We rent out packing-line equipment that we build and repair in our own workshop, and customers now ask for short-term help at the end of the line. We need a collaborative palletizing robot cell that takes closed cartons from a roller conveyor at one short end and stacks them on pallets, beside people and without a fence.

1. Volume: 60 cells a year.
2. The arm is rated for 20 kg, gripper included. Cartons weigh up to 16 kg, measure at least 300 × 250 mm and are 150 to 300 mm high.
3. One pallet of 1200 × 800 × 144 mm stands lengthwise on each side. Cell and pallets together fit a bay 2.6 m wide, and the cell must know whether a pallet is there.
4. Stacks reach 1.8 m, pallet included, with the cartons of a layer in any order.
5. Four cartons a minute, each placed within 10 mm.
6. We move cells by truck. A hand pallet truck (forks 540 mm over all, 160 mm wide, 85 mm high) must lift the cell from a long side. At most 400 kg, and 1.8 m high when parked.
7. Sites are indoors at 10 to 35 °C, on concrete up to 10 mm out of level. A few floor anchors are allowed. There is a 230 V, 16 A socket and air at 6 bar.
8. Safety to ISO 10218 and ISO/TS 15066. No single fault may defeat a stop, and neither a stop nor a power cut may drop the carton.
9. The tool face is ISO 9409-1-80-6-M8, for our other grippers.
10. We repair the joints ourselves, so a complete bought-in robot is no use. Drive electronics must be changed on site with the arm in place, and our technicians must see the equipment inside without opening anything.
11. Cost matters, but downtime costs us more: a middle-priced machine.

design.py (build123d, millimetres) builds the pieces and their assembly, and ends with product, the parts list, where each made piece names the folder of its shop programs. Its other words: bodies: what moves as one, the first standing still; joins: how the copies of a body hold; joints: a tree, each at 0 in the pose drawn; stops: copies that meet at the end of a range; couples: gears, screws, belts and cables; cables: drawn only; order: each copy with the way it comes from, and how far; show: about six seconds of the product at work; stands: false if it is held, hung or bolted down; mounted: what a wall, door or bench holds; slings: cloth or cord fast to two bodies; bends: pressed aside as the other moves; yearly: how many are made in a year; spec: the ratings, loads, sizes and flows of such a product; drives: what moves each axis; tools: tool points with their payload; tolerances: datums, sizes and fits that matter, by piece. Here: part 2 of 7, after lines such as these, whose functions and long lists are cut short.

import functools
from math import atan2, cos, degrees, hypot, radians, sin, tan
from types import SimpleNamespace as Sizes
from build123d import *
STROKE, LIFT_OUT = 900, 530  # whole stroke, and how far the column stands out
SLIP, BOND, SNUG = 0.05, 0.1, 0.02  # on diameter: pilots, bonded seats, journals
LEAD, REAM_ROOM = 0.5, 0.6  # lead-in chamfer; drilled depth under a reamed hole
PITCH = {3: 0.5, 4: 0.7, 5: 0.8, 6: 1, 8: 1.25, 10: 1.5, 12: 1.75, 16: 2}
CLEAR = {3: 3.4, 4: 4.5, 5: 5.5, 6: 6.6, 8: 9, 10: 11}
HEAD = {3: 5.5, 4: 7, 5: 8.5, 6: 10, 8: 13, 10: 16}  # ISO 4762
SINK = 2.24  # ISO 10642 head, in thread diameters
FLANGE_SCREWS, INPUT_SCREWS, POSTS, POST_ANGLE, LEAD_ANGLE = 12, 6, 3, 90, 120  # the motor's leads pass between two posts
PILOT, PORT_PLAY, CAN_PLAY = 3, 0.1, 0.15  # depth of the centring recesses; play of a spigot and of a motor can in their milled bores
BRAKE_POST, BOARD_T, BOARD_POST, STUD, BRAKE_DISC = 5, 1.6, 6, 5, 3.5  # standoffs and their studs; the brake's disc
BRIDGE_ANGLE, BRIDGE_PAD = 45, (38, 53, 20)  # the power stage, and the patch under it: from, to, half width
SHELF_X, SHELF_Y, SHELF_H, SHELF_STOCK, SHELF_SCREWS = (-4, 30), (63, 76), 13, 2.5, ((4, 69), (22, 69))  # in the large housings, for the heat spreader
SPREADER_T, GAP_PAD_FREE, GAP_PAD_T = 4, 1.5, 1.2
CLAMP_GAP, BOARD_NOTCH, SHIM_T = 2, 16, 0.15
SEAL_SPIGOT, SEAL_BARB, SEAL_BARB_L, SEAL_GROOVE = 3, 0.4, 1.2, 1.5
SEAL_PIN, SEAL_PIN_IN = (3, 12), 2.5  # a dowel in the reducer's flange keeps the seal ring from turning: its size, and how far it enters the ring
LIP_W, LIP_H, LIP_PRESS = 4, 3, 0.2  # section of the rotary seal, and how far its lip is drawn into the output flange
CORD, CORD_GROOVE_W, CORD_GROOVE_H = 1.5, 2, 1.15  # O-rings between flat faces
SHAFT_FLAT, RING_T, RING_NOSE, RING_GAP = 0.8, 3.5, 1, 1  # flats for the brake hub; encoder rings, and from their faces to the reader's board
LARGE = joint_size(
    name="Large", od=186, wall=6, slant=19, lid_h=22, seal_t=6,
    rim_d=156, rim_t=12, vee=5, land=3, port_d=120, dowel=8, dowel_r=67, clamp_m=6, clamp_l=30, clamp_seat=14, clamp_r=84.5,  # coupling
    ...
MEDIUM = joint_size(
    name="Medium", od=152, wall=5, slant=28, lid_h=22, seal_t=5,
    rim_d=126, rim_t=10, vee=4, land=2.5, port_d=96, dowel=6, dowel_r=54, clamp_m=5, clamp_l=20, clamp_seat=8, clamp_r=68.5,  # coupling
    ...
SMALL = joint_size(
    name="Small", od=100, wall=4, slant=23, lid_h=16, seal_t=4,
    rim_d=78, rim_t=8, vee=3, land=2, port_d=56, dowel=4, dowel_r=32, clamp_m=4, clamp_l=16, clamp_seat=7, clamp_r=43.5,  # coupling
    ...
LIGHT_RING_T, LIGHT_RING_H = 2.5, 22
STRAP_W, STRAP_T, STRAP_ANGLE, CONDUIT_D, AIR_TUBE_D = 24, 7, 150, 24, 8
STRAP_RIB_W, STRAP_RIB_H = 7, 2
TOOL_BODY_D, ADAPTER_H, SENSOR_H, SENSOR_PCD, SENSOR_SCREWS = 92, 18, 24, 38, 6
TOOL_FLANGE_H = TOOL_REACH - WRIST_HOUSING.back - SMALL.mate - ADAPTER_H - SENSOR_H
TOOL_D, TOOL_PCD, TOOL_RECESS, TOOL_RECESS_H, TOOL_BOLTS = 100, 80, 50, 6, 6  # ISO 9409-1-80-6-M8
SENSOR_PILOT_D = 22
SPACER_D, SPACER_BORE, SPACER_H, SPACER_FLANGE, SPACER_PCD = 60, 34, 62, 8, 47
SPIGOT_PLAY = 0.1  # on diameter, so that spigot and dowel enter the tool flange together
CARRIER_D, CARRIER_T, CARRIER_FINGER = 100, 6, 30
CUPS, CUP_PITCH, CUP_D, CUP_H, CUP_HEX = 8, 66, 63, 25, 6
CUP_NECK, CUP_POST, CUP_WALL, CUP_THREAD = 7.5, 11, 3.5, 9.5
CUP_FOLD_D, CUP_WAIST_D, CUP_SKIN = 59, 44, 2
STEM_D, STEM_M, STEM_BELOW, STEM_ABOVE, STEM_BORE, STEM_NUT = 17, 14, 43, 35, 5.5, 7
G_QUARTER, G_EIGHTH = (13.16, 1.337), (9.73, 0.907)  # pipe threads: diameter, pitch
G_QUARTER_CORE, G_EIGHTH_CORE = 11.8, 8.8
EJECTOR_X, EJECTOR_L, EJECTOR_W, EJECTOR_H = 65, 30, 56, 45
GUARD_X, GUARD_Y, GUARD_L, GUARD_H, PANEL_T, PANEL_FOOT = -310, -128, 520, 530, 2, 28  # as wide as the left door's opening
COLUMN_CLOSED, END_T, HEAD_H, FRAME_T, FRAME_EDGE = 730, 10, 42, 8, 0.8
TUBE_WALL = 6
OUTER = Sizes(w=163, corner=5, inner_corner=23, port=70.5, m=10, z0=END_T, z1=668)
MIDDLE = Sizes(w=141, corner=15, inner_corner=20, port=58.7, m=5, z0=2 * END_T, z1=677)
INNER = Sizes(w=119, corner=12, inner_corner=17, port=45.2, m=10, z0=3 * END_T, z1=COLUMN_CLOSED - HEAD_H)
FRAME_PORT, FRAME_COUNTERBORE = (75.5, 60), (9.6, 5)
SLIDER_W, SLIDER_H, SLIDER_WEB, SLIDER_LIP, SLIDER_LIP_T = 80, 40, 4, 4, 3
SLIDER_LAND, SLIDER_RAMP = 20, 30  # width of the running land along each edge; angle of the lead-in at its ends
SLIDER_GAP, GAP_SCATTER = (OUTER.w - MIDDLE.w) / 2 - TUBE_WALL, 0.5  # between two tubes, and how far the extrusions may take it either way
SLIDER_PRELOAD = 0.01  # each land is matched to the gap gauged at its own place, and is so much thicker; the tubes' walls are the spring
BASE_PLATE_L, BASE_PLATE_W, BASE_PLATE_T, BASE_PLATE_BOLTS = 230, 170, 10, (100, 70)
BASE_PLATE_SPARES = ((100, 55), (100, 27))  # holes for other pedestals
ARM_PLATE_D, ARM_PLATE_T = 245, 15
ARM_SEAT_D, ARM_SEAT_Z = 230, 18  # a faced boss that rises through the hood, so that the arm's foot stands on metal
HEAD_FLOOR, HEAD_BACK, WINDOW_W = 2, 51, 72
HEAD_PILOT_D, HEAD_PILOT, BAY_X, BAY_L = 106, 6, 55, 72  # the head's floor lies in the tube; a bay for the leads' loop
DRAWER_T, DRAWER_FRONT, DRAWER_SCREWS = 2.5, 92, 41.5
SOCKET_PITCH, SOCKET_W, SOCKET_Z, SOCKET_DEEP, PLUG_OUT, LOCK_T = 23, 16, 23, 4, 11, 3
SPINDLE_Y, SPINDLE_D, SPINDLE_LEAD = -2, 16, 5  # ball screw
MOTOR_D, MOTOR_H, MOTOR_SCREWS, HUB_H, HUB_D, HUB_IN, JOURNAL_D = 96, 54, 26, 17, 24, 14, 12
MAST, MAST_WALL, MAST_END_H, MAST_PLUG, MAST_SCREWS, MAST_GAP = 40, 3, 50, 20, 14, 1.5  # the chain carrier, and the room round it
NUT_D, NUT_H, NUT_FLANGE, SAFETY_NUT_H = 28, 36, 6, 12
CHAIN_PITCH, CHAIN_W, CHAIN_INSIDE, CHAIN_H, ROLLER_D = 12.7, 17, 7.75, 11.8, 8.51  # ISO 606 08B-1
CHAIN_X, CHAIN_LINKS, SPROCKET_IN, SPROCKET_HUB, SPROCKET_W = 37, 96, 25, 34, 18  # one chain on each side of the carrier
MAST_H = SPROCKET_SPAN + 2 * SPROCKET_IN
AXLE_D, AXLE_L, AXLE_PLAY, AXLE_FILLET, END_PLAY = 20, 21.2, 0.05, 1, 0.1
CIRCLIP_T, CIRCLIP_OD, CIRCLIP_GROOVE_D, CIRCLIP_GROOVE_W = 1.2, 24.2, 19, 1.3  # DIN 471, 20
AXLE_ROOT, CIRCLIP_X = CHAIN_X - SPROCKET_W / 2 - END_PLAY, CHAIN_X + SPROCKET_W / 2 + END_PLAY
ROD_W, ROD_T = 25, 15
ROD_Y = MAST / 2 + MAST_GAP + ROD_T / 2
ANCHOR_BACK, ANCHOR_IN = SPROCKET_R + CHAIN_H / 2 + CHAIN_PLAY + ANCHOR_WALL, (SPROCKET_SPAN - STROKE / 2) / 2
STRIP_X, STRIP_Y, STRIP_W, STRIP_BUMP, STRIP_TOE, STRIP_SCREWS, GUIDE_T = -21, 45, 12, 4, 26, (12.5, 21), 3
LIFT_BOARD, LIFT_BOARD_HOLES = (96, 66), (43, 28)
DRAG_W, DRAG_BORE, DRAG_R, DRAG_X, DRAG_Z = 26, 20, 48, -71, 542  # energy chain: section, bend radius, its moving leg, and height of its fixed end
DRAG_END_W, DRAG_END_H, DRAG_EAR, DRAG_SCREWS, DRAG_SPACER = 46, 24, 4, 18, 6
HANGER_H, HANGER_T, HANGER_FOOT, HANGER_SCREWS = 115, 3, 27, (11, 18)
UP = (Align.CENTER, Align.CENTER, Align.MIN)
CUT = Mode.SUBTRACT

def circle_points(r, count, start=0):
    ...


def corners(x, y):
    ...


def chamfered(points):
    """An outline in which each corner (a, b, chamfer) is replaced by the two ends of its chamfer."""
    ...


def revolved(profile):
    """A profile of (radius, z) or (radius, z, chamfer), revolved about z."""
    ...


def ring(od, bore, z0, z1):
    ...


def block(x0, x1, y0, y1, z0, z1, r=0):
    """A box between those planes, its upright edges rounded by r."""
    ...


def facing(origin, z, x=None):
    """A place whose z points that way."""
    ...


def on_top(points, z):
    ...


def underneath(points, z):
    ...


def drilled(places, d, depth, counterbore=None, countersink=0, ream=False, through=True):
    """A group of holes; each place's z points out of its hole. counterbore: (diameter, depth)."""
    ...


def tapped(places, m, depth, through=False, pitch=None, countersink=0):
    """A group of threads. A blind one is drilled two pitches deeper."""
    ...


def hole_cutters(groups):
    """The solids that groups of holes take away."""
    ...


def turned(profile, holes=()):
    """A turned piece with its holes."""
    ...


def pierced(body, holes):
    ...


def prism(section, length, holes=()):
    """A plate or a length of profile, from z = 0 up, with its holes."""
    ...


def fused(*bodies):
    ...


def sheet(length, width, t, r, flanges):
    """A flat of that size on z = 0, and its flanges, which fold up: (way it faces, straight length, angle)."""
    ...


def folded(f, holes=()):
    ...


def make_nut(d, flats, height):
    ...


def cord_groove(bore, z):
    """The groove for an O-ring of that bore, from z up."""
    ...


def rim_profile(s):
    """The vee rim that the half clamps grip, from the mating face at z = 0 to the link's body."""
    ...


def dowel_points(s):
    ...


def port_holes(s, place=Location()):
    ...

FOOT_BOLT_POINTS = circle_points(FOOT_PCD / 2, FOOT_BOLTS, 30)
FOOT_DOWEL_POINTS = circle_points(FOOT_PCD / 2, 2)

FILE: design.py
def make_light_ring():
    """An elastic band over the base joint's clamp."""
    return ring(LARGE.od - 2 + 2 * LIGHT_RING_T, LARGE.od - 2.6, -LIGHT_RING_H / 2, LIGHT_RING_H / 2)


SENSOR_POINTS = circle_points(SENSOR_PCD / 2, SENSOR_SCREWS)
TOOL_POINTS = circle_points(TOOL_PCD / 2, TOOL_BOLTS, 30)
ADAPTER_FLOOR = 7


def adapter_profile():
    r, deep = SMALL.port_d / 2, ADAPTER_H - ADAPTER_FLOOR
    return [(r, 0, LEAD), *rim_profile(SMALL), (TOOL_BODY_D / 2, SMALL.rim_t + 0.5), (TOOL_BODY_D / 2, ADAPTER_H, LEAD),
            (SENSOR_PILOT_D / 2, ADAPTER_H, LEAD), (SENSOR_PILOT_D / 2, deep), (r, deep)]


def adapter_holes():
    return [port_holes(SMALL), drilled(underneath(SENSOR_POINTS, ADAPTER_H - ADAPTER_FLOOR), CLEAR[5], ADAPTER_FLOOR)]


def make_sensor_adapter():
    return turned(adapter_profile(), adapter_holes())


TOOL_SOCKET = facing((TOOL_BODY_D / 2 + 9, 0, SENSOR_H / 2), (1, 0, 0))


def sensor_holes():
    return [tapped(on_top(SENSOR_POINTS, SENSOR_H) + underneath(SENSOR_POINTS, 0), 5, 10, through=True)]


def make_force_sensor():
    r = (SENSOR_PILOT_D - SLIP) / 2
    with BuildPart() as sensor:
        add(turned([(0, -PILOT), (r, -PILOT, LEAD), (r, 0), (TOOL_BODY_D / 2, 0, LEAD), (TOOL_BODY_D / 2, SENSOR_H, LEAD), (r, SENSOR_H),
                    (r, SENSOR_H + PILOT, LEAD), (0, SENSOR_H + PILOT)], sensor_holes()))
        add(TOOL_SOCKET * ring(10, 0, -11, 0))  # M8 tool socket, 8 pins
    return sensor.part


def tool_flange_profile():
    floor = TOOL_FLANGE_H - TOOL_RECESS_H
    return [(SENSOR_PILOT_D / 2, 0, LEAD), (TOOL_BODY_D / 2, 0, LEAD), (TOOL_BODY_D / 2, 5), (TOOL_D / 2, 9), (TOOL_D / 2, TOOL_FLANGE_H, LEAD),
            (TOOL_RECESS / 2, TOOL_FLANGE_H, LEAD), (TOOL_RECESS / 2, floor), (SENSOR_PILOT_D / 2, floor)]


def tool_flange_holes():
    floor = TOOL_FLANGE_H - TOOL_RECESS_H
    return [tapped(on_top(TOOL_POINTS, TOOL_FLANGE_H), 8, TOOL_FLANGE_H, through=True),
            drilled(on_top([(TOOL_PCD / 2, 0)], TOOL_FLANGE_H), 8, 9, ream=True, through=False),
            drilled(on_top(SENSOR_POINTS, floor), CLEAR[5], floor, counterbore=(9.5, 5))]


def make_tool_flange():
    return turned(tool_flange_profile(), tool_flange_holes())


# ================================================================ Arm: the drive cartridge of a joint
def flange_points(s):
    return circle_points(s.pcd / 2, FLANGE_SCREWS, 15)


def output_points(s):
    return circle_points(s.out_pcd / 2, s.out_n, 180 / s.out_n)


def input_points(s):
    return circle_points(s.in_pcd / 2, INPUT_SCREWS)


def post_points(s):
    return circle_points(s.post_r, POSTS, POST_ANGLE)


def brake_points(s):
    return circle_points(s.post_r, POSTS, POST_ANGLE + 180 / POSTS)


LEAD_SIDE = Rot(0, 0, LEAD_ANGLE - 90)  # its y points to the way of the motor's leads


def make_reducer(s):
    """Circular spline and the outer ring of the crossed roller bearing."""
    top, r = s.out_z - PILOT - 1, (s.body_d - SLIP) / 2
    return turned([(s.hollow_d / 2 + 0.2, -s.depth), (r, -s.depth, 0.8), (r, 0), (s.flange_d / 2, 0), (s.flange_d / 2, s.flange_t), (r, s.flange_t), (r, top, 0.8),
                   (s.out_d / 2 + 0.2, top), (s.out_d / 2 + 0.2, 2), (s.hollow_d / 2 + 0.2, 2)],
                  [drilled(on_top(flange_points(s), s.flange_t), CLEAR[s.m], s.flange_t), drilled([Pos(s.pcd / 2, 0, s.flange_t)], SEAL_PIN[0], s.flange_t - s.pin_foot)])


def flexspline_holes(s):
    return [tapped(on_top(output_points(s), s.out_z), s.out_m, 2 * s.out_m, through=True)]


def make_flexspline(s):
    """The reducer's output: flexspline and the inner ring of the crossed roller bearing."""
    r = (s.out_d - SLIP) / 2
    return turned([(s.hollow_d / 2 + 0.2, 2.2), (r, 2.2), (r, s.out_z, LEAD), (s.hollow_d / 2 + 0.2, s.out_z)], flexspline_holes(s))


def wave_generator_holes(s):
    return [tapped(underneath(input_points(s), -s.in_z), s.in_m, 5, through=True)]


def make_wave_generator(s):
    r = (s.in_d - SLIP) / 2
    return turned([(s.bore / 2, -s.in_z), (r, -s.in_z, LEAD), (r, -s.depth - 0.2), (s.hollow_d / 2, -s.depth - 0.2), (s.hollow_d / 2, s.out_z - 0.5), (s.bore / 2, s.out_z - 0.5)],
                  wave_generator_holes(s))


def make_stator(s):
    """Laminations, with the potted end windings on both sides."""
    r, coil, inner = (s.stator_d - SLIP) / 2, s.stator_d / 2 - 2.5, s.gap_d / 2 + 1.3
    z0, z1 = -s.stack_0, -s.stack_1
    return revolved([(s.gap_d / 2, z0), (inner, z0), (inner, z0 + s.winding, 1.5), (coil, z0 + s.winding, 1.5), (coil, z0), (r, z0), (r, z1, LEAD), (coil, z1),
                     (coil, z1 - s.winding, 1.5), (inner, z1 - s.winding, 1.5), (inner, z1), (s.gap_d / 2, z1)])


def make_rotor(s):
    r = s.gap_d / 2 - 0.6
    return revolved([(s.rotor_d / 2, 2 - s.stack_0, LEAD), (r, 2 - s.stack_0), (r, -s.stack_1 - 2), (s.rotor_d / 2, -s.stack_1 - 2)])


def bearing_ring(bore, od, z0, width, outer):
    middle, z1 = (bore + od) / 4, z0 - width
    seat, race = (od / 2, middle + 0.1) if outer else (bore / 2, middle - 0.1)
    return revolved([(seat, z0, LEAD), (race, z0), (race, z1), (seat, z1, LEAD)])


def make_bearing_ring(s, outer):
    return bearing_ring(s.bearing_d, s.bearing_od, -s.bearing_0, s.bearing_w, outer)


def make_tube_bearing_ring(s, outer):
    """It centres the cable tube in the rotor shaft, next to the output's encoder ring."""
    return bearing_ring(s.journal, s.tail_od, -s.tail_0, s.tail_w, outer)


def can_profile(s):
    """Flange under the reducer, pilot for the housing, stator seat and rear bearing seat."""
    pilot, step, coil = (s.can_d - CAN_PLAY) / 2, -s.depth - 1, s.stator_d / 2 - 1.5
    lip, seat = -s.bearing_0 - s.bearing_w, s.bearing_od / 2 + 0.02  # room for retaining compound
    narrowing = [(s.body_d / 2, step), (s.stator_d / 2, step, LEAD)] * (s.stator_d < s.body_d)
    return [(s.bearing_od / 2 - 2, -s.rear), (s.can_rear_d / 2, -s.rear, LEAD), (s.can_rear_d / 2, step - 3 - (s.can_d - s.can_rear_d) / 4), (pilot, step - 2), (pilot, -s.can_t),
            (s.flange_d / 2, -s.can_t), (s.flange_d / 2, 0), (s.body_d / 2, 0, LEAD), *narrowing, (s.stator_d / 2, -s.stack_1),
            (coil, -s.stack_1), (coil, -s.bearing_0), (seat, -s.bearing_0, LEAD), (seat, lip), (s.bearing_od / 2 - 2, lip)]


def can_holes(s):
    return [drilled(on_top(flange_points(s), 0), CLEAR[s.m], s.can_t), tapped(underneath(brake_points(s), -s.rear), 3, 7)]


def lead_slot(s):
    """Through the can's back and out of its rim: the motor's wires leave by it, and pass round the outside of the brake."""
    with BuildSketch() as slot:
        with PolarLocations(s.lead_r - s.wire - 1 + s.notch * 1.5, 1, LEAD_ANGLE):
            SlotOverall(3 * s.notch, s.notch)
    return slot.sketch


def motor_can(s):
    with BuildPart() as can:
        add(turned(can_profile(s), can_holes(s)))
        extrude(Pos(0, 0, -s.rear) * lead_slot(s), amount=s.rear - s.bearing_0 + 1, mode=CUT)
    return can.part


def make_large_motor_can():
    return motor_can(LARGE)


def make_medium_motor_can():
    return motor_can(MEDIUM)


def make_small_motor_can():
    return motor_can(SMALL)


SHAFT_WEB = 4


def shaft_profile(s):
    """A cup on the wave generator: rotor seat against a collar, then one seat on which bearing, brake hub and encoder ring stop against each other."""
    front, end, collar = PILOT - s.in_z, -s.rings, s.rotor_d / 2 + 2
    rotor, seat, tail = (s.rotor_d - SNUG) / 2, (s.bearing_d - SNUG) / 2, (s.tail_od - SNUG) / 2
    bore = min(s.shaft_bore / 2, tail)
    shoulder = [(seat, -s.bearing_0), (min(seat + 2, rotor), -s.bearing_0), (rotor, -s.stack_1 - 3)] * (rotor > seat)  # it touches the inner ring only
    step = [(bore, 1 - s.tail_0), (tail, 1 - s.tail_0)] * (tail > bore)
    return [*step, (tail, end, LEAD), (seat, end, LEAD), *shoulder, (rotor, 2 - s.stack_0), (collar, 2 - s.stack_0), (collar, front, LEAD),
            (s.in_d / 2, front, LEAD), (s.in_d / 2, -s.in_z), (s.bore / 2, -s.in_z), (s.bore / 2, -s.in_z - SHAFT_WEB), (bore, -s.in_z - SHAFT_WEB)]


def shaft_holes(s):
    return [drilled(on_top(input_points(s), -s.in_z), CLEAR[s.in_m], SHAFT_WEB)]


def rotor_shaft(s):
    """Two flats carry the brake's torque."""
    with BuildPart() as shaft:
        add(turned(shaft_profile(s), shaft_holes(s)))
        with BuildSketch(Plane.XY.offset(-s.rear)):
            with PolarLocations(s.bearing_d / 2, 2):
                Rectangle(2 * SHAFT_FLAT, s.bearing_d)
        extrude(amount=s.rear - s.rings, mode=CUT)
    return shaft.part


def make_large_rotor_shaft():
    return rotor_shaft(LARGE)


def make_medium_rotor_shaft():
    return rotor_shaft(MEDIUM)


def make_small_rotor_shaft():
    return rotor_shaft(SMALL)


def output_profile(s):
    """Recess on the flexspline, vee rim, spigot for the next link, and the cable tube's seat."""
    low, top, spigot = s.out_z - PILOT, s.mate + PILOT, (s.port_d - PORT_PLAY) / 2
    rim = [(r, s.mate - z) for r, z in rim_profile(s)[2::-1]]
    return [(s.journal / 2, s.out_z + SHIM_T, LEAD), (s.out_d / 2, s.out_z + SHIM_T), (s.out_d / 2, low, LEAD), (s.neck_d / 2, low, LEAD), *rim, (spigot, s.mate), (spigot, top, LEAD),
            (s.journal / 2, top, LEAD)]


def make_friction_shim(s):
    """Between the reducer's output and the output flange, whose screws then hold three times the peak torque."""
    return pierced(ring(s.out_d - 2, s.hollow_d + 4, s.out_z, s.out_z + SHIM_T), [drilled(on_top(output_points(s), s.out_z + SHIM_T), CLEAR[s.out_m], SHIM_T)])


def output_seat(s):
    return s.mate + PILOT - s.out_m - 1


def output_holes(s):
    return [drilled(on_top(output_points(s), s.mate + PILOT), CLEAR[s.out_m], s.rim_t + PILOT, counterbore=(HEAD[s.out_m] + 0.6, s.out_m + 1)),
            drilled(on_top(dowel_points(s), s.mate), s.dowel, s.dowel, ream=True, through=False)]


def output_flange(s):
    with BuildPart() as flange:
        add(turned(output_profile(s), output_holes(s)))
        add(cord_groove(s.cord_d, s.mate - CORD_GROOVE_H), mode=CUT)
    return flange.part


def make_large_output_flange():
    return output_flange(LARGE)


def make_medium_output_flange():
    return output_flange(MEDIUM)


def make_small_output_flange():
    return output_flange(SMALL)


def cable_tube_profile(s):
    """A journal and a shoulder at each end: a nut draws the front one against the output flange, the rear one takes bearing and encoder ring."""
    bore, journal, front, end = s.tube_d / 2 - s.tube_wall, (s.journal - SNUG) / 2, s.out_z + SHIM_T, -s.reader - 2
    return [(bore, end, LEAD), (journal, end, LEAD), (journal, -s.tail_0), (s.tube_d / 2, -s.tail_0), (s.tube_d / 2, front), (journal, front),
            (journal, s.tube_top, 0.7 * s.nut_pitch), (bore, s.tube_top, LEAD)]


def make_tube_nut(s):
    """DIN 981."""
    with BuildPart() as nut:
        add(revolved([(s.journal / 2, 0), (s.nut_d / 2, 0, 1.5), (s.nut_d / 2, s.nut_h), (s.journal / 2, s.nut_h)]))
        with PolarLocations(s.nut_d / 2, 4):
            Box(4, 5, s.nut_h, align=UP, mode=CUT)
    return nut.part


def make_large_cable_tube():
    return turned(cable_tube_profile(LARGE))


def make_medium_cable_tube():
    return turned(cable_tube_profile(MEDIUM))


def make_small_cable_tube():
    return turned(cable_tube_profile(SMALL))


def seal_profile(s):
    """It snaps into the housing's mouth, covers the flange screws, and carries the lip seal behind a labyrinth with the clamp."""
    spigot, bore, low, top = s.mouth_r - SLIP / 2, max(s.neck_d, s.body_d) / 2 + 0.5, s.mouth - SEAL_SPIGOT, s.mouth + s.seal_t
    barb = [(spigot - 0.1, low), (s.mouth_r + SEAL_BARB, low + SEAL_BARB_L - 0.3), (s.mouth_r + SEAL_BARB, low + SEAL_BARB_L), (spigot, low + SEAL_BARB_L)]
    recess = s.neck_d / 2 + LIP_W
    return [(bore, low), *barb, (spigot, s.mouth), (s.r, s.mouth), (s.r, top, LEAD), (recess, top, LEAD), (recess, top - LIP_H), (bore, top - LIP_H)]


def seal_holes(s):
    return [drilled(underneath([(s.pcd / 2, 0)], s.mouth - SEAL_SPIGOT), SEAL_PIN[0] + 0.2, SEAL_PIN_IN + 0.3)]


def seal_ring(s):
    """The barb holds it down on an O-ring, and a dowel holds it against the lip's drag."""
    with BuildPart() as carrier:
        add(turned(seal_profile(s), seal_holes(s)))
        add(cord_groove(s.mouth_cord, s.mouth), mode=CUT)
    return carrier.part


def make_lip_seal(s):
    """Its greased lip runs on the output flange's neck."""
    neck, top = s.neck_d / 2, s.mouth + s.seal_t
    rim, low = neck + LIP_W + BOND, top - LIP_H
    return revolved([(neck + 1, low), (rim, low, LEAD), (rim, top), (rim - 1.5, top), (rim - 1.5, low + 1), (neck + 1.5, low + 1),
                     (neck + 0.4, top - 0.6), (neck - LIP_PRESS, top - 1), (neck - LIP_PRESS, top - 1.4)])


def make_large_seal_ring():
    return seal_ring(LARGE)


def make_medium_seal_ring():
    return seal_ring(MEDIUM)


def make_small_seal_ring():
    return seal_ring(SMALL)


def clamp_profile(s):
    """The groove's greased flanks bear on both rims; its floor and the bore stay clear of them."""
    bore, floor, flank = s.neck_d / 2 + 0.5, s.rim_d / 2 + 0.5, s.land + s.vee - 0.5
    return [(bore, -s.rim_t, LEAD), (s.r - 1, -s.rim_t, LEAD), (s.r - 1, s.rim_t, LEAD), (bore, s.rim_t, LEAD), (bore, flank), (floor, s.land - 0.5), (floor, 0.5 - s.land), (bore, -flank)]


def clamp_holes(s):
    near, far = [facing((side * s.clamp_r, CLAMP_GAP / 2, 0), (0, -1, 0)) for side in (1, -1)]
    return [drilled([near], CLEAR[s.clamp_m], s.clamp_seat), tapped([far], s.clamp_m, s.clamp_l - s.clamp_seat + 0.5)]


def clamp_pocket(s):
    """Room for the screw's head, open to the outside."""
    with BuildSketch() as pocket:
        with Locations((s.clamp_r + 5, 0)):
            SlotCenterToCenter(10, HEAD[s.clamp_m] + 1)
    return pocket.sketch


def half_clamp(s):
    with BuildPart() as half:
        add(revolved(clamp_profile(s)))
        split(bisect_by=Plane.XZ.offset(-CLAMP_GAP / 2), keep=Keep.BOTTOM)
        add(hole_cutters(clamp_holes(s)), mode=CUT)
        extrude(Plane.XZ.offset(-s.clamp_seat) * clamp_pocket(s), amount=s.r, dir=(0, 1, 0), mode=CUT)
    return half.part


def make_large_half_clamp():
    return half_clamp(LARGE)


def make_medium_half_clamp():
    return half_clamp(MEDIUM)


def make_small_half_clamp():
    return half_clamp(SMALL)


def brake_holes(s):
    return [tapped(underneath(post_points(s), -s.brake_back), 3, STUD + 1, through=True)]


def make_brake(s):
    """A whole ring of plate, disc, armature, springs and coil. Its outer pole has three holes for screws and three threads between them."""
    hub, bore, r = s.bearing_d / 2 + 5.2, s.bearing_d / 2 + 2, s.brake_d / 2
    return turned([(hub, -s.rear), (r, -s.rear, LEAD), (r, -s.brake_back, LEAD), (bore, -s.brake_back), (bore, -s.rear - BRAKE_DISC - 0.5), (hub, -s.rear - BRAKE_DISC - 0.5)],
                  brake_holes(s) + [drilled(on_top(brake_points(s), -s.rear), CLEAR[3], s.brake_t)])


def make_brake_hub(s):
    """Its nose stops on the bearing's inner ring, and its bore has the shaft's two flats."""
    face, back = -s.rear - 0.5, RING_T - s.rings
    with BuildPart() as hub:
        with BuildSketch(Plane.XY.offset(back)) as section:
            Circle((s.bearing_d + SNUG) / 2)
            Rectangle(s.bearing_d - 2 * SHAFT_FLAT + SLIP, s.od, mode=Mode.INTERSECT)
        add([ring(s.bearing_d + 10, 0, -s.rear - BRAKE_DISC, face), ring(s.bearing_d + 3, 0, back, face)])
        extrude(section.sketch, amount=face - back, mode=CUT)
        add(revolved([((s.bearing_d + SNUG) / 2, face), (s.bearing_d / 2 + 2, face), (s.bearing_d / 2 + 2, 2 - s.rear), ((s.bearing_d + SNUG) / 2, 2 - s.rear, LEAD)]))
    return hub.part


def make_motor_encoder_ring(s):
    return ring(s.bearing_d + 10, s.bearing_d + SNUG, -s.rings, RING_T - s.rings)


def make_output_encoder_ring(s):
    """Its nose stops on the inner ring of the cable tube's bearing."""
    return fused(ring(s.shaft_bore - 3, s.journal + SNUG, -s.rings, RING_T - s.rings), ring(s.journal + 5, s.journal + SNUG, -s.rings, -s.tail_1))


def make_encoder_reader(s):
    """Two read heads, opposite each other, with a lead each: one for the joint's controller and one for its monitor."""
    with BuildPart() as reader:
        with BuildSketch(Plane.XY.offset(-s.reader)):
            Circle(s.board_d / 2)
            Circle(s.journal / 2 + 1.5, mode=CUT)
            with Locations(*post_points(s)):
                Circle(1.6, mode=CUT)
            with PolarLocations(s.lead_r + 11 - s.notch / 2, 1, LEAD_ANGLE):
                Rectangle(20, s.notch, mode=CUT)
        extrude(amount=-BOARD_T)
        for r in (s.bearing_d / 2 + 2.5, s.shaft_bore / 2 - 4):  # each head has a sensor chip over each ring
            add([block(x - 2, x + 2, -3, 3, -s.reader, 0.6 - s.reader) for x in (r, -r)])
    return reader.part


def drive_board(s):
    """Parts on top; a notch toward the branch for the arm's cable, and one for the leads from below."""
    with BuildPart() as board:
        with BuildSketch():
            Circle(s.board_d / 2)
            Circle(s.board_hole / 2, mode=CUT)
            with Locations(*flipped(post_points(s))):
                Circle(1.6, mode=CUT)
            with Locations((s.board_d / 2, 0)):
                Circle(BOARD_NOTCH / 2, mode=CUT)
            with PolarLocations(s.board_d / 2, 1, -LEAD_ANGLE):
                SlotOverall(s.board_d - 2 * s.lead_r + s.notch - 2, s.notch, mode=CUT)
        extrude(amount=BOARD_T)
    return board.part


def bridge_patch():
    near, far, half = BRIDGE_PAD
    with BuildSketch() as patch:
        with PolarLocations((near + far) / 2, 1, BRIDGE_ANGLE):
            Rectangle(far - near, 2 * half)
    return patch.sketch


def make_large_heat_spreader():
    """It carries the power stage's heat from under the board to the shelf in the housing."""
    foot = [(x, y) for x in SHELF_X for y in (SHELF_Y[0], SHELF_Y[1] - 0.5)]
    patch = [(v.X, v.Y) for v in bridge_patch().vertices().sort_by(Axis.Y)]
    with BuildPart() as spreader:
        with BuildSketch() as outline:
            Polygon(patch[0], patch[1], foot[3], foot[1], foot[0], (6, SHELF_Y[0] - 4), patch[2], align=None)
            fillet(outline.vertices(), 2)
            with Locations(*SHELF_SCREWS):
                Circle(CLEAR[4] / 2, mode=CUT)
        extrude(amount=SPREADER_T)
    return spreader.part


def make_thermal_pad():
    """As cut; the board squeezes it by a fifth."""
    return prism(bridge_patch(), GAP_PAD_FREE)


def make_large_drive_board():
    return drive_board(LARGE)


def make_small_drive_board():
    return drive_board(SMALL)


# ================================================================ Gripper (z points down, away from the tool flange)
CUP_POINTS = circle_points(CUP_PITCH, CUPS // 2, 45) + circle_points(hypot(CUP_PITCH, CUP_PITCH), CUPS // 2)
# For each cup's tube: the way its elbow points, and its stations (x, y, height, heading), of which the last is its port on the ejector
EJECTOR_BACK, EJECTOR_SIDE = EJECTOR_X - EJECTOR_L / 2, EJECTOR_W / 2
CUP_TUBES = [(90, (66, 80, 43, 0), (85, 61, 41, 270), (EJECTOR_X + 11, EJECTOR_SIDE, 39, 270)), (0, (0, 44, 36, 0), (EJECTOR_BACK, 22, 33, 0)),
             (0, (0, -44, 36, 0), (EJECTOR_BACK, -22, 33, 0)), (270, (66, -80, 43, 0), (85, -61, 41, 90), (EJECTOR_X + 11, -EJECTOR_SIDE, 39, 90)),
             (60, (78, 51, 26, 180), (EJECTOR_X - 10, EJECTOR_SIDE, 18, 270)), (270, (EJECTOR_BACK, 22, 21, 0)),
             (25, (0, 44, 12, 0), (EJECTOR_BACK, 22, 9, 0)), (90, (EJECTOR_BACK, -22, 21, 0))]
SPACER_POINTS = circle_points(SPACER_PCD / 2, 4, 45)
EJECTOR_POINTS = [(EJECTOR_X - 9, 0), (EJECTOR_X + 9, 0)]


def spacer_profile():
    spigot = (TOOL_RECESS - SPIGOT_PLAY) / 2
    return [(SPACER_BORE / 2, -4), (spigot, -4, LEAD), (spigot, 0), (TOOL_D / 2 - 1, 0, LEAD), (TOOL_D / 2 - 1, SPACER_FLANGE, LEAD), (SPACER_D / 2, SPACER_FLANGE),
            (SPACER_D / 2, SPACER_H, LEAD), (SPACER_BORE / 2, SPACER_H)]


def spacer_holes():
    dowel = underneath([(TOOL_PCD / 2, 0)], 0)  # it stands on a step, so that it can't drop out
    return [drilled(underneath(TOOL_POINTS, 0), CLEAR[8], SPACER_FLANGE), drilled(dowel, 5, SPACER_FLANGE), drilled(dowel, 8, 6, ream=True, through=False),
            tapped(on_top(SPACER_POINTS, SPACER_H), 6, 12)]


def make_gripper_spacer():
    return turned(spacer_profile(), spacer_holes())


def make_cup_carrier():
    with BuildPart() as carrier:
        with BuildSketch() as outline:
            Circle(CARRIER_D / 2)
            for cup in CUP_POINTS[:2] + CUP_POINTS[-2:]:
                SlotCenterPoint((0, 0), cup, CARRIER_FINGER)
            fillet([v for v in outline.vertices() if hypot(v.X, v.Y) < CARRIER_D / 2 + 1], 4)
            with Locations(*CUP_POINTS):
                Circle(STEM_M / 2 + 0.25, mode=CUT)
            with Locations(*SPACER_POINTS):
                Circle(CLEAR[6] / 2, mode=CUT)
            with Locations(*EJECTOR_POINTS):
                Circle(CLEAR[5] / 2, mode=CUT)
        extrude(amount=CARRIER_T)
    return carrier.part


STEM_PORT = 11  # depth of the pipe threads

def stem_profile():
    """G1/8 for the fitting above, M14 x 1.5 through the carrier, G1/4 for the cup."""
    top, low, bore = G_EIGHTH[0] / 2, G_QUARTER[0] / 2, STEM_BORE / 2
    top_core, low_core = G_EIGHTH_CORE / 2, G_QUARTER_CORE / 2
    z0, z1 = STEM_PORT - STEM_ABOVE, STEM_BELOW - STEM_PORT
    return [(top, -STEM_ABOVE), (STEM_M / 2, -STEM_ABOVE, 1), (STEM_M / 2, 0), (STEM_D / 2, 0), (STEM_D / 2, STEM_BELOW, LEAD), (low, STEM_BELOW), (low, z1),
            (low_core, z1), (low_core, z1 - 3), (bore, z1 - 3 - 0.6 * (low_core - bore)), (bore, z0 + 3 + 0.6 * (top_core - bore)), (top_core, z0 + 3), (top_core, z0), (top, z0)]


def make_cup_stem():
    return turned(stem_profile())


def cup_spigot():
    r, barb, end = CUP_POST / 2, -CUP_HEX - CUP_NECK / 2, -CUP_HEX - CUP_NECK
    return [(r, -CUP_HEX), (r, barb), (r + 0.95, barb), (r, barb - 3), (r, end)]


def make_cup_fitting():
    """Its thread points along z."""
    r = G_QUARTER[0] / 2
    core = revolved([(3, CUP_THREAD), (r, CUP_THREAD, 0.8), (r, -CUP_HEX), *cup_spigot(), (3, -CUP_HEX - CUP_NECK)])
    return fused(core, Pos(0, 0, -CUP_HEX) * make_nut(6, 17, CUP_HEX))


def make_cup():
    """A fold and a half: it gives 12 mm, so that all the cups seat on a top that is 3 degrees off."""
    r, neck, fold, waist = CUP_D / 2, CUP_POST / 2 + CUP_WALL, CUP_FOLD_D / 2, CUP_WAIST_D / 2
    roof, lip = -CUP_HEX - CUP_NECK, -CUP_HEX - CUP_H
    crest, root = roof - 3, (roof + lip) / 2 - 1
    return revolved([*cup_spigot(), (neck, roof), (fold - CUP_SKIN, crest), (waist, root), (r - CUP_SKIN, lip), (r, lip), (waist + 1.5 * CUP_SKIN, root),
                     (fold, crest - 1), (fold, crest + 1.5), (neck, roof + CUP_SKIN), (neck, -CUP_HEX)])


def make_push_in_elbow():
    with BuildPart() as elbow:
        add(fused(ring(G_EIGHTH[0], 0, -7, 0), make_nut(1, 13, 5), ring(11, 0, 0, 20), facing((0, 0, 14), (1, 0, 0)) * ring(10.5, 0, 0, 14)))
        add([ring(4, 0, -7, 16), facing((0, 0, 14), (1, 0, 0)) * ring(6.1, 0, -1, 14)], mode=CUT)
    return elbow.part


def ejector_holes():
    return [tapped(on_top(EJECTOR_POINTS, 0), 5, 12)]


def make_ejector():
    body = block(EJECTOR_X - EJECTOR_L / 2, EJECTOR_X + EJECTOR_L / 2, -EJECTOR_W / 2, EJECTOR_W / 2, -EJECTOR_H, 0, 3)
    return pierced(fused(body, facing((EJECTOR_X, -18, -17), (1, 0, 0)) * ring(16, 0, 0, EJECTOR_L / 2 + 14)), ejector_holes())


def make_hose_strap(d, eye):
    """A band round the forearm, with a rib along each edge and an eye for the hoses on its x side."""
    with BuildPart() as strap:
        with BuildSketch():
            Circle(d / 2 + STRAP_T - STRAP_RIB_H)
            with Locations((d / 2 + STRAP_T + eye / 2, 0)):
                Circle(eye / 2 + 5)
                Circle(eye / 2, mode=CUT)
            with Locations((-d / 2 - STRAP_T, 0)):
                RectangleRounded(14, 26, 3)  # buckle
            Circle(d / 2 - 0.1, mode=CUT)
        extrude(amount=STRAP_W)
        add([ring(d + 2 * STRAP_T - 1, d + 1, z, z + STRAP_RIB_W) for z in (0, STRAP_W - STRAP_RIB_W)])
    return strap.part


# ================================================================ Lifting column
def square(w, corner):
    with BuildSketch() as outline:
        Rectangle(w, w)
        chamfer(outline.vertices(), corner)
        fillet(outline.vertices(), 4)
    return outline.sketch


def ports(tube):
    return corners(tube.port, tube.port)


def frame_ports(tube):
    return corners(*FRAME_PORT) if tube is OUTER else ports(tube)


def tube_section(tube):
    """An extruded tube with screw ports in its corners. It is straightened and gauged for its sliders: over the cut length,
    bow and twist across a face stay within 0.2, and the size across flats changes by 0.03 at most. The sawn ends are deburred."""
    inside = tube.w - 2 * TUBE_WALL
    with BuildSketch() as room:
        if tube is INNER:
            Rectangle(inside, inside - 2 * tube.inner_corner)
            Rectangle(inside - 2 * tube.inner_corner, inside)
            fillet(room.vertices(), 4)
        else:
            add(square(inside, tube.inner_corner))
    with BuildSketch() as section:
        add(square(tube.w, tube.corner))
        add(room.sketch, mode=CUT)
        with Locations(*ports(tube)):
            Circle((tube.m - PITCH[tube.m]) / 2, mode=CUT)
        if tube is OUTER:
            with Locations(*frame_ports(tube)):
                Circle((5 - PITCH[5]) / 2, mode=CUT)
    return section.sketch


DRAG_POINTS = [(k * DRAG_SCREWS, 0) for k in (-1, 1)]


def tube_holes(tube):
    length = tube.z1 - tube.z0
    top = tapped(on_top(ports(tube), length), 10, 28, through=True) if tube is INNER else tapped(on_top(frame_ports(tube), length), 5, 14, through=True)
    drag = tapped([facing((DRAG_X + 2 * DRAG_R + x, tube.w / 2, DRAG_Z - tube.z0), (0, 1, 0)) for x, _ in DRAG_POINTS], 4, TUBE_WALL, through=True)
    return [tapped(underneath(ports(tube), 0), tube.m, 2.8 * tube.m, through=True), top] + [drag] * (tube is OUTER)


def column_tube(tube):
    return prism(tube_section(tube), tube.z1 - tube.z0, tube_holes(tube))


def make_outer_tube():
    return column_tube(OUTER)


def make_middle_tube():
    return column_tube(MIDDLE)


def make_inner_tube():
    return column_tube(INNER)


def make_slider(gaps=(SLIDER_GAP, SLIDER_GAP)):
    """A greased pad between two tubes; its lip hooks over the end of one of them. It presses on the other with a land along each edge,
    so that the stage has no play to turn either way; gaps: as gauged at the left and the right land"""
    low, high = -SLIDER_LIP_T, SLIDER_H - SLIDER_LIP_T
    with BuildPart() as slider:
        add(block(-SLIDER_W / 2, SLIDER_W / 2, 0, SLIDER_WEB, low, high))
        add(block(-SLIDER_W / 2, SLIDER_W / 2, -SLIDER_LIP, 0, low, 0))
        for x, gap in zip((-SLIDER_W / 2, SLIDER_W / 2 - SLIDER_LAND), gaps):
            thickness = gap + SLIDER_PRELOAD
            ramp = (thickness - SLIDER_WEB) / tan(radians(SLIDER_RAMP))
            with BuildSketch(Plane.YZ.offset(x)):
                Polygon((SLIDER_WEB, low), (thickness, low + ramp), (thickness, high - ramp), (SLIDER_WEB, high), align=None)
            extrude(amount=SLIDER_LAND)
    return slider.part


def lip_pockets(at):
    """Four pockets across the line on which the sliders' lips begin."""
    with BuildSketch() as pockets:
        with PolarLocations(at, 4):
            RectangleRounded(2 * SLIDER_LIP + 7, SLIDER_W + 0.2, 3.2)
    return pockets.sketch


def frame_section(tube, within):
    with BuildSketch() as section:
        add(square(tube.w, tube.corner))
        add(square(within.w + 1.4, within.corner), mode=CUT)
    return section.sketch


def frame_pockets(tube):
    """For the sliders' lips."""
    with BuildSketch() as pockets:
        with PolarLocations(tube.w / 2 - TUBE_WALL + SLIDER_LIP + 0.1, 4):
            RectangleRounded(12, SLIDER_W + 4.2, 2.1, align=(Align.MAX, Align.CENTER))
    return pockets.sketch


def frame_holes(tube):
    return [drilled(on_top(frame_ports(tube), FRAME_T), CLEAR[5], FRAME_T, counterbore=FRAME_COUNTERBORE)]


def top_frame(tube, within):
    """It holds the upper sliders down against their friction, which reaches 850 N on one that has run dry."""
    with BuildPart() as frame:
        extrude(frame_section(tube, within), amount=FRAME_T)
        chamfer(frame.faces().sort_by(Axis.Z)[-1].outer_wire().edges(), FRAME_EDGE)
        extrude(frame_pockets(tube), amount=SLIDER_LIP_T, mode=CUT)
        add(hole_cutters(frame_holes(tube)), mode=CUT)
    return frame.part


def make_outer_top_frame():
    return top_frame(OUTER, MIDDLE)


def make_middle_top_frame():
    return top_frame(MIDDLE, INNER)


LONG_ROD_POINT, SHORT_ROD_POINT = (0, SPINDLE_Y + ROD_Y), (0, SPINDLE_Y - ROD_Y)
MAST_POINTS = [(x, SPINDLE_Y + y) for x, y in corners(MAST_SCREWS, MAST_SCREWS)]
MOTOR_POINTS = [(x, SPINDLE_Y + y) for x, y in corners(MOTOR_SCREWS, MOTOR_SCREWS)]
STRIP_POINTS = [(STRIP_X, STRIP_Y - y) for y in STRIP_SCREWS]
SWITCH_FACE = (STRIP_X + STRIP_W / 2 + STRIP_BUMP + 4, STRIP_Y - PANEL_T / 2)
SWITCH_POINTS = [(SWITCH_FACE[0] + x, SWITCH_FACE[1]) for x in (10, 22)]
MOTOR_WAY, MOTOR_WAY_D, LIMIT_WAY, LIMIT_WAY_D = (41, 6), 18, (49.5, 30.5), 8  # holes in the head's floor, which pass the leads' plugs


def sunk(places, m, depth):
    return drilled(places, CLEAR[m], depth, countersink=SINK * m)


def base_plate_holes():
    return [sunk(underneath(ports(OUTER), 0), 10, BASE_PLATE_T), drilled(underneath(corners(*BASE_PLATE_BOLTS), 0), CLEAR[10], BASE_PLATE_T),
            drilled(underneath([p for spare in BASE_PLATE_SPARES for p in corners(*spare)], 0), CLEAR[6], BASE_PLATE_T)]


def make_column_base_plate():
    return pierced(block(-BASE_PLATE_L / 2, BASE_PLATE_L / 2, -BASE_PLATE_W / 2, BASE_PLATE_W / 2, 0, BASE_PLATE_T, 6), base_plate_holes())


def end_plate_holes():
    return [drilled(underneath(ports(OUTER), 0), CLEAR[10], END_T), sunk(underneath([LONG_ROD_POINT], 0), 8, END_T)]


def make_end_plate():
    return prism(square(OUTER.w, OUTER.corner), END_T, end_plate_holes())


def floor_holes(tube):
    own = [sunk(underneath(ports(tube), 0), tube.m, END_T)]
    if tube is MIDDLE:
        return own + [sunk(underneath(MAST_POINTS, 0), 5, END_T), tapped(underneath(STRIP_POINTS, 0), 4, END_T, through=True)]
    return own + [sunk(underneath([SHORT_ROD_POINT], 0), 6, END_T), tapped(underneath(SWITCH_POINTS, 0), 4, END_T, through=True)]


def floor_section(tube):
    """The chains dip into the middle plate. The inner plate passes carrier, chains, strip and the long rod's anchor, and has a tongue for the short rod."""
    with BuildSketch() as ways:
        with Locations(LONG_ROD_POINT):
            Rectangle(ROD_W + 2 * MAST_GAP, ROD_T + 2 * MAST_GAP)
        if tube is MIDDLE:
            with Locations((CHAIN_X, SPINDLE_Y), (-CHAIN_X, SPINDLE_Y)):
                Rectangle(CHAIN_W + 2 * MAST_GAP, MAST + 2)
        else:
            Rectangle(2 * (AXLE_ROOT + AXLE_L + MAST_GAP), 2 * (SPINDLE_Y + ANCHOR_BACK + MAST_GAP))
            with Locations((STRIP_X + STRIP_BUMP / 2, 0)):
                Rectangle(STRIP_W + STRIP_BUMP + 4, STRIP_Y + 2, align=(Align.CENTER, Align.MIN))
            with Locations((0, SPINDLE_Y - MAST / 2 - MAST_GAP)):
                Rectangle(2 * (AXLE_ROOT - MAST_GAP), MAST, align=(Align.CENTER, Align.MAX), mode=CUT)
        fillet(ways.vertices(), 1.2)
    with BuildSketch() as section:
        add(square(tube.w, tube.corner))
        add(ways.sketch, mode=CUT)
    return section.sketch


def floor_plate(tube):
    """It closes a moving tube below and traps the lower sliders"""
    with BuildPart() as plate:
        add(prism(floor_section(tube), END_T, floor_holes(tube)))
        extrude(Pos(0, 0, END_T) * lip_pockets(tube.w / 2), amount=-SLIDER_LIP_T, mode=CUT)
    return plate.part


def make_middle_floor_plate():
    return floor_plate(MIDDLE)


def make_inner_floor_plate():
    return floor_plate(INNER)


def head_room():
    """For the drawer, with a bay for the leads beside it."""
    with BuildSketch() as room:
        with Locations((0, -HEAD_BACK)):
            RectangleRounded(WINDOW_W, INNER.w + 10, 6.5, align=(Align.CENTER, Align.MIN))
        RectangleRounded(BAY_X, BAY_L, 6.5, align=(Align.MIN, Align.CENTER))
    return room.sketch


SOCKET_FACE = INNER.w / 2 + 2 * DRAWER_T
PLUG_XS = (-SOCKET_PITCH, 0)  # power and signals; the third socket is for Ethernet
DRAWER_BOSSES = corners(*LIFT_BOARD_HOLES[::-1])


def drawer_screws(y):
    return [facing((k * DRAWER_SCREWS, y, SOCKET_Z), (0, 1, 0)) for k in (-1, 1)]


def lock_screw(y):
    return [facing((-SOCKET_PITCH / 2, y, SOCKET_Z), (0, 1, 0))]


def head_holes():
    floor = HEAD_FLOOR + HEAD_PILOT
    return [drilled(underneath(ports(INNER), 0), CLEAR[10], HEAD_H), drilled(underneath([MOTOR_WAY], -HEAD_PILOT), MOTOR_WAY_D, floor),
            drilled(underneath([LIMIT_WAY], 0), LIMIT_WAY_D, HEAD_FLOOR), sunk(on_top(MOTOR_POINTS, HEAD_FLOOR), 5, floor),
            tapped([Pos(0, 0, HEAD_FLOOR) * p for p in drawer_screws(INNER.w / 2)], 3, 6)]


def make_column_head():
    with BuildPart() as head:
        add(prism(square(INNER.w, INNER.corner), HEAD_H))
        add(revolved([(0, -HEAD_PILOT), (HEAD_PILOT_D / 2, -HEAD_PILOT, LEAD), (HEAD_PILOT_D / 2, 0), (0, 0)]))
        extrude(Pos(0, 0, HEAD_FLOOR) * head_room(), amount=HEAD_H, mode=CUT)
        add(hole_cutters(head_holes()), mode=CUT)
    return head.part


def socket_body(room=0):
    w, h = SOCKET_PITCH + SOCKET_W / 2 + 2 + room, SOCKET_W / 2 + 2 + room
    return block(-w, w, SOCKET_FACE - 11, SOCKET_FACE, SOCKET_Z - h, SOCKET_Z + h)


def make_board_drawer():
    """The lift board slides out of the head on it, with the bellows let down and the arm in place"""
    w, face = WINDOW_W / 2 - 0.5, INNER.w / 2
    with BuildPart() as drawer:
        add([block(-w, w, 1 - HEAD_BACK, face, 0, 2, 6.5), block(-w, w, 0, face, 0, 2)])
        add(block(-DRAWER_FRONT / 2, DRAWER_FRONT / 2, face, face + DRAWER_T, 0, HEAD_H - HEAD_FLOOR - 0.5))
        with Locations(*DRAWER_BOSSES):
            Cylinder(4.5, BOARD_POST, align=UP)
            Cylinder(2, BOARD_POST, align=UP, mode=CUT)  # heat-set inserts M3
        add([socket_body(0.3), *hole_cutters([drilled(drawer_screws(face + DRAWER_T), CLEAR[3], DRAWER_T)])], mode=CUT)
    return drawer.part


def socket_plate_holes():
    return [tapped(lock_screw(SOCKET_FACE), 3, 7)]


def make_socket_plate():
    """Power, signal and Ethernet sockets in the drawer's front."""
    h = SOCKET_W / 2
    with BuildPart() as plate:
        add([socket_body(), block(-DRAWER_FRONT / 2, DRAWER_FRONT / 2, SOCKET_FACE - DRAWER_T, SOCKET_FACE, SOCKET_Z - 12, SOCKET_Z + 12)])
        add([block(x - h, x + h, SOCKET_FACE - SOCKET_DEEP, SOCKET_FACE, SOCKET_Z - h, SOCKET_Z + h) for x in (*PLUG_XS, SOCKET_PITCH)], mode=CUT)
        add(hole_cutters(socket_plate_holes() + [drilled(drawer_screws(SOCKET_FACE), CLEAR[3], DRAWER_T)]), mode=CUT)
    return plate.part


def make_column_plug():
    h = (SOCKET_W - BOND) / 2
    return block(-h, h, SOCKET_FACE - SOCKET_DEEP, SOCKET_FACE + PLUG_OUT, SOCKET_Z - h, SOCKET_Z + h)


def make_cable_lock():
    """A fork behind both plugs, on a post between them."""
    x, back = -SOCKET_PITCH / 2, SOCKET_FACE + PLUG_OUT
    with BuildPart() as lock:
        add([block(x - 21, x + 21, back, back + LOCK_T, SOCKET_Z - 9, SOCKET_Z + 11), block(x - 3.2, x + 3.2, SOCKET_FACE, back, SOCKET_Z - 9, SOCKET_Z + 11)])
        add([block(lead - 4.5, lead + 4.5, back, back + LOCK_T, 0, SOCKET_Z + 4.5) for lead in PLUG_XS], mode=CUT)
        add(hole_cutters([drilled(lock_screw(back + LOCK_T), CLEAR[3], PLUG_OUT + LOCK_T)]), mode=CUT)
    return lock.part


def make_lift_board():
    with BuildPart() as board:
        with BuildSketch():
            RectangleRounded(*LIFT_BOARD, 5)
            with Locations(*corners(*LIFT_BOARD_HOLES)):
                Circle(1.6, mode=CUT)
        extrude(amount=BOARD_T)
    return board.part


DRAG_Y = OUTER.w / 2 + DRAG_SPACER  # the faces that the energy chain's ends are screwed to
HANGER_POINTS = [(DRAG_X + k * HANGER_SCREWS[0], DRAG_Y - HANGER_SCREWS[1]) for k in (-1, 1)]


def arm_plate_holes():
    return [sunk(on_top(ports(INNER), ARM_SEAT_Z), 10, ARM_SEAT_Z), tapped(on_top(FOOT_BOLT_POINTS, ARM_SEAT_Z), 10, ARM_SEAT_Z, through=True),
            drilled(on_top(FOOT_DOWEL_POINTS, ARM_SEAT_Z), 8, 10, ream=True, through=False), tapped(underneath(HANGER_POINTS, 0), 6, 11)]


def arm_plate_outline():
    with BuildSketch() as outline:
        RegularPolygon(ARM_PLATE_D / 2, 8, major_radius=False, rotation=22.5)
        fillet(outline.vertices(), 8)
    return outline.sketch


def make_arm_plate():
    with BuildPart() as plate:
        extrude(arm_plate_outline(), amount=ARM_PLATE_T)
        Cylinder(ARM_SEAT_D / 2, ARM_SEAT_Z, align=UP)
        add(hole_cutters(arm_plate_holes()), mode=CUT)
    return plate.part


HANGER = sheet(DRAG_END_W, HANGER_H - 2 * HANGER_T, HANGER_T, HANGER_T, [(90, HANGER_FOOT - 2 * HANGER_T, 90)])
HANGER_TOP = HANGER_H / 2 + HANGER_T


def hanger_holes():
    return [tapped(underneath([(x, HANGER_TOP - HANGER_H + DRAG_END_H / 2) for x, _ in DRAG_POINTS], 0), 4, HANGER_T, through=True)]


def make_drag_hanger():
    """It hangs under the arm plate and carries the energy chain's moving end; its own y points up"""
    feet = [facing((x - DRAG_X, HANGER_TOP, DRAG_Y - y), (0, 1, 0)) for x, y in HANGER_POINTS]
    return folded(HANGER, hanger_holes() + [drilled(feet, CLEAR[6], HANGER_T)])


def make_drag_spacer():
    """Between the outer tube and the energy chain's fixed end"""
    return prism(rounded(DRAG_END_W + 8, DRAG_END_H, 2), DRAG_SPACER, drag_spacer_holes())


def drag_spacer_holes():
    return [drilled(on_top(DRAG_POINTS, DRAG_SPACER), CLEAR[4], DRAG_SPACER)]


def make_drag_end():
    """An end link of the energy chain, with two ears; the leads are tied in it and run along y"""
    w, h, wall = DRAG_W / 2, DRAG_END_H / 2, (DRAG_W - DRAG_BORE) / 2
    with BuildPart() as link:
        add([block(-w, w, -h, h, 0, DRAG_W), block(-DRAG_END_W / 2, DRAG_END_W / 2, -h, h, 0, DRAG_EAR, 2)])
        add([block(wall - w, w - wall, -h, h, wall, DRAG_W - wall), *hole_cutters([drilled(on_top(DRAG_POINTS, DRAG_EAR), CLEAR[4], DRAG_EAR)])], mode=CUT)
    return link.part


def gear_motor_holes():
    return [tapped(on_top(MOTOR_POINTS, 0), 5, 10)]


def make_gear_motor():
    """A flat brushless motor round a planetary stage, in line with the spindle, with thrust bearing, spring-applied brake and Hall counter"""
    r, bore = MOTOR_D / 2, HUB_D / 2 + 0.05
    case = revolved([(0, 0), (r, 0, 1), (r, -MOTOR_H, 3), (bore, -MOTOR_H), (bore, HUB_IN - MOTOR_H), (0, HUB_IN - MOTOR_H)])
    return pierced(Pos(0, SPINDLE_Y) * case, gear_motor_holes())


def cross_hole(z):
    return drilled([facing((HUB_D / 2, 0, z), (1, 0, 0))], 4, HUB_D)


def make_gear_motor_hub():
    return turned([(JOURNAL_D / 2, 0, LEAD), (HUB_D / 2, 0), (HUB_D / 2, HUB_H + HUB_IN), (0, HUB_H + HUB_IN), (0, HUB_H), (JOURNAL_D / 2, HUB_H)], [cross_hole(HUB_H / 2)])


HUB_Z = INNER.z1 - HEAD_PILOT - MOTOR_H - HUB_H
SPINDLE_L = HUB_Z - (MIDDLE.z0 + MAST_H - NUT_H - SAFETY_NUT_H) + STROKE / 2  # down to the end stop collar


def make_spindle():
    r, journal = SPINDLE_D / 2, (JOURNAL_D - SLIP) / 2
    return turned([(0, -SPINDLE_L - 6), (r + 1.5, -SPINDLE_L - 6, LEAD), (r + 1.5, -SPINDLE_L), (r, -SPINDLE_L), (r, 0), (journal, 0), (journal, HUB_H - 1, LEAD), (0, HUB_H - 1)],
                  [cross_hole(HUB_H / 2)])


def make_spindle_pin():
    """ISO 8752."""
    with BuildPart() as pin:
        add(revolved([(1.2, 0), (1.6, 0), (2, -0.75), (2, 0.75 - HUB_D), (1.6, -HUB_D), (1.2, -HUB_D)]))
        add(block(-0.24, 0.24, -3, 0, -HUB_D, 0), mode=CUT)
    return pin.part


def make_spindle_nut():
    body = fused(block(-MAST / 2, MAST / 2, -MAST / 2, MAST / 2, 0, NUT_FLANGE, 3), ring(NUT_D - 0.1, 0, -NUT_H, 0))
    return pierced(body, [drilled([Pos(0, 0, NUT_FLANGE)], SPINDLE_D + 0.1, NUT_H + NUT_FLANGE), sunk(on_top(corners(MAST_SCREWS, MAST_SCREWS), NUT_FLANGE), 5, NUT_FLANGE)])


def make_safety_nut():
    """Fast to the ball nut. Its thread runs clear of the spindle's, and takes the load only if the balls are lost."""
    return ring(NUT_D - 1, SPINDLE_D + 0.5, -NUT_H - SAFETY_NUT_H, -NUT_H)


MAST_TUBE_L = MAST_H - 2 * MAST_END_H
PLUG_W = MAST - 2 * MAST_WALL - 0.3
AXLES = [facing((0, 0, SPROCKET_IN), (k, 0, 0), (0, 0, 1)) for k in (1, -1)]


def carrier_tube_holes():
    return [drilled([facing((0, MAST / 2, z), (0, 1, 0)) for z in (MAST_PLUG / 2, MAST_TUBE_L - MAST_PLUG / 2)], CLEAR[4], MAST_WALL, countersink=SINK * 4)]


def make_carrier_tube():
    with BuildSketch() as section:
        Rectangle(MAST, MAST)
        Rectangle(MAST - 2 * MAST_WALL, MAST - 2 * MAST_WALL, mode=CUT)
    return prism(section.sketch, MAST_TUBE_L, carrier_tube_holes())


def carrier_end_holes():
    return [drilled(underneath([(0, 0)], 0), SPINDLE_D + 6, MAST_END_H + MAST_PLUG, counterbore=(NUT_D, NUT_H + SAFETY_NUT_H + 0.2)),
            tapped(underneath(corners(MAST_SCREWS, MAST_SCREWS), 0), 5, 16),
            tapped([facing((0, PLUG_W / 2, MAST_END_H + MAST_PLUG / 2), (0, 1, 0))], 4, 7, through=True)]


def axle():
    """A journal with a fillet at its root and a circlip's groove; z runs from the carrier's middle."""
    r, end, groove = (AXLE_D - AXLE_PLAY) / 2, AXLE_ROOT + AXLE_L, CIRCLIP_GROOVE_D / 2
    with BuildPart() as journal:
        with BuildSketch(Plane.XZ):
            Polygon(*chamfered([(0, AXLE_ROOT), (r + AXLE_FILLET, AXLE_ROOT), (r, AXLE_ROOT + AXLE_FILLET), (r, CIRCLIP_X), (groove, CIRCLIP_X),
                                (groove, CIRCLIP_X + CIRCLIP_GROOVE_W), (r, CIRCLIP_X + CIRCLIP_GROOVE_W), (r, end, LEAD), (0, end)]), align=None)
            with Locations((r + AXLE_FILLET, AXLE_ROOT + AXLE_FILLET)):
                Circle(AXLE_FILLET, mode=CUT)
        revolve(axis=Axis.Z)
    return journal.part


def make_carrier_end():
    """A steel trunnion with a ground axle to each side, so that the two chains load the carrier along its middle"""
    with BuildPart() as end:
        Box(2 * AXLE_ROOT, MAST, MAST_END_H, align=UP)
        add(block(-PLUG_W / 2, PLUG_W / 2, -PLUG_W / 2, PLUG_W / 2, MAST_END_H, MAST_END_H + MAST_PLUG, 3))
        add([place * axle() for place in AXLES])
        add(hole_cutters(carrier_end_holes()), mode=CUT)
    return end.part
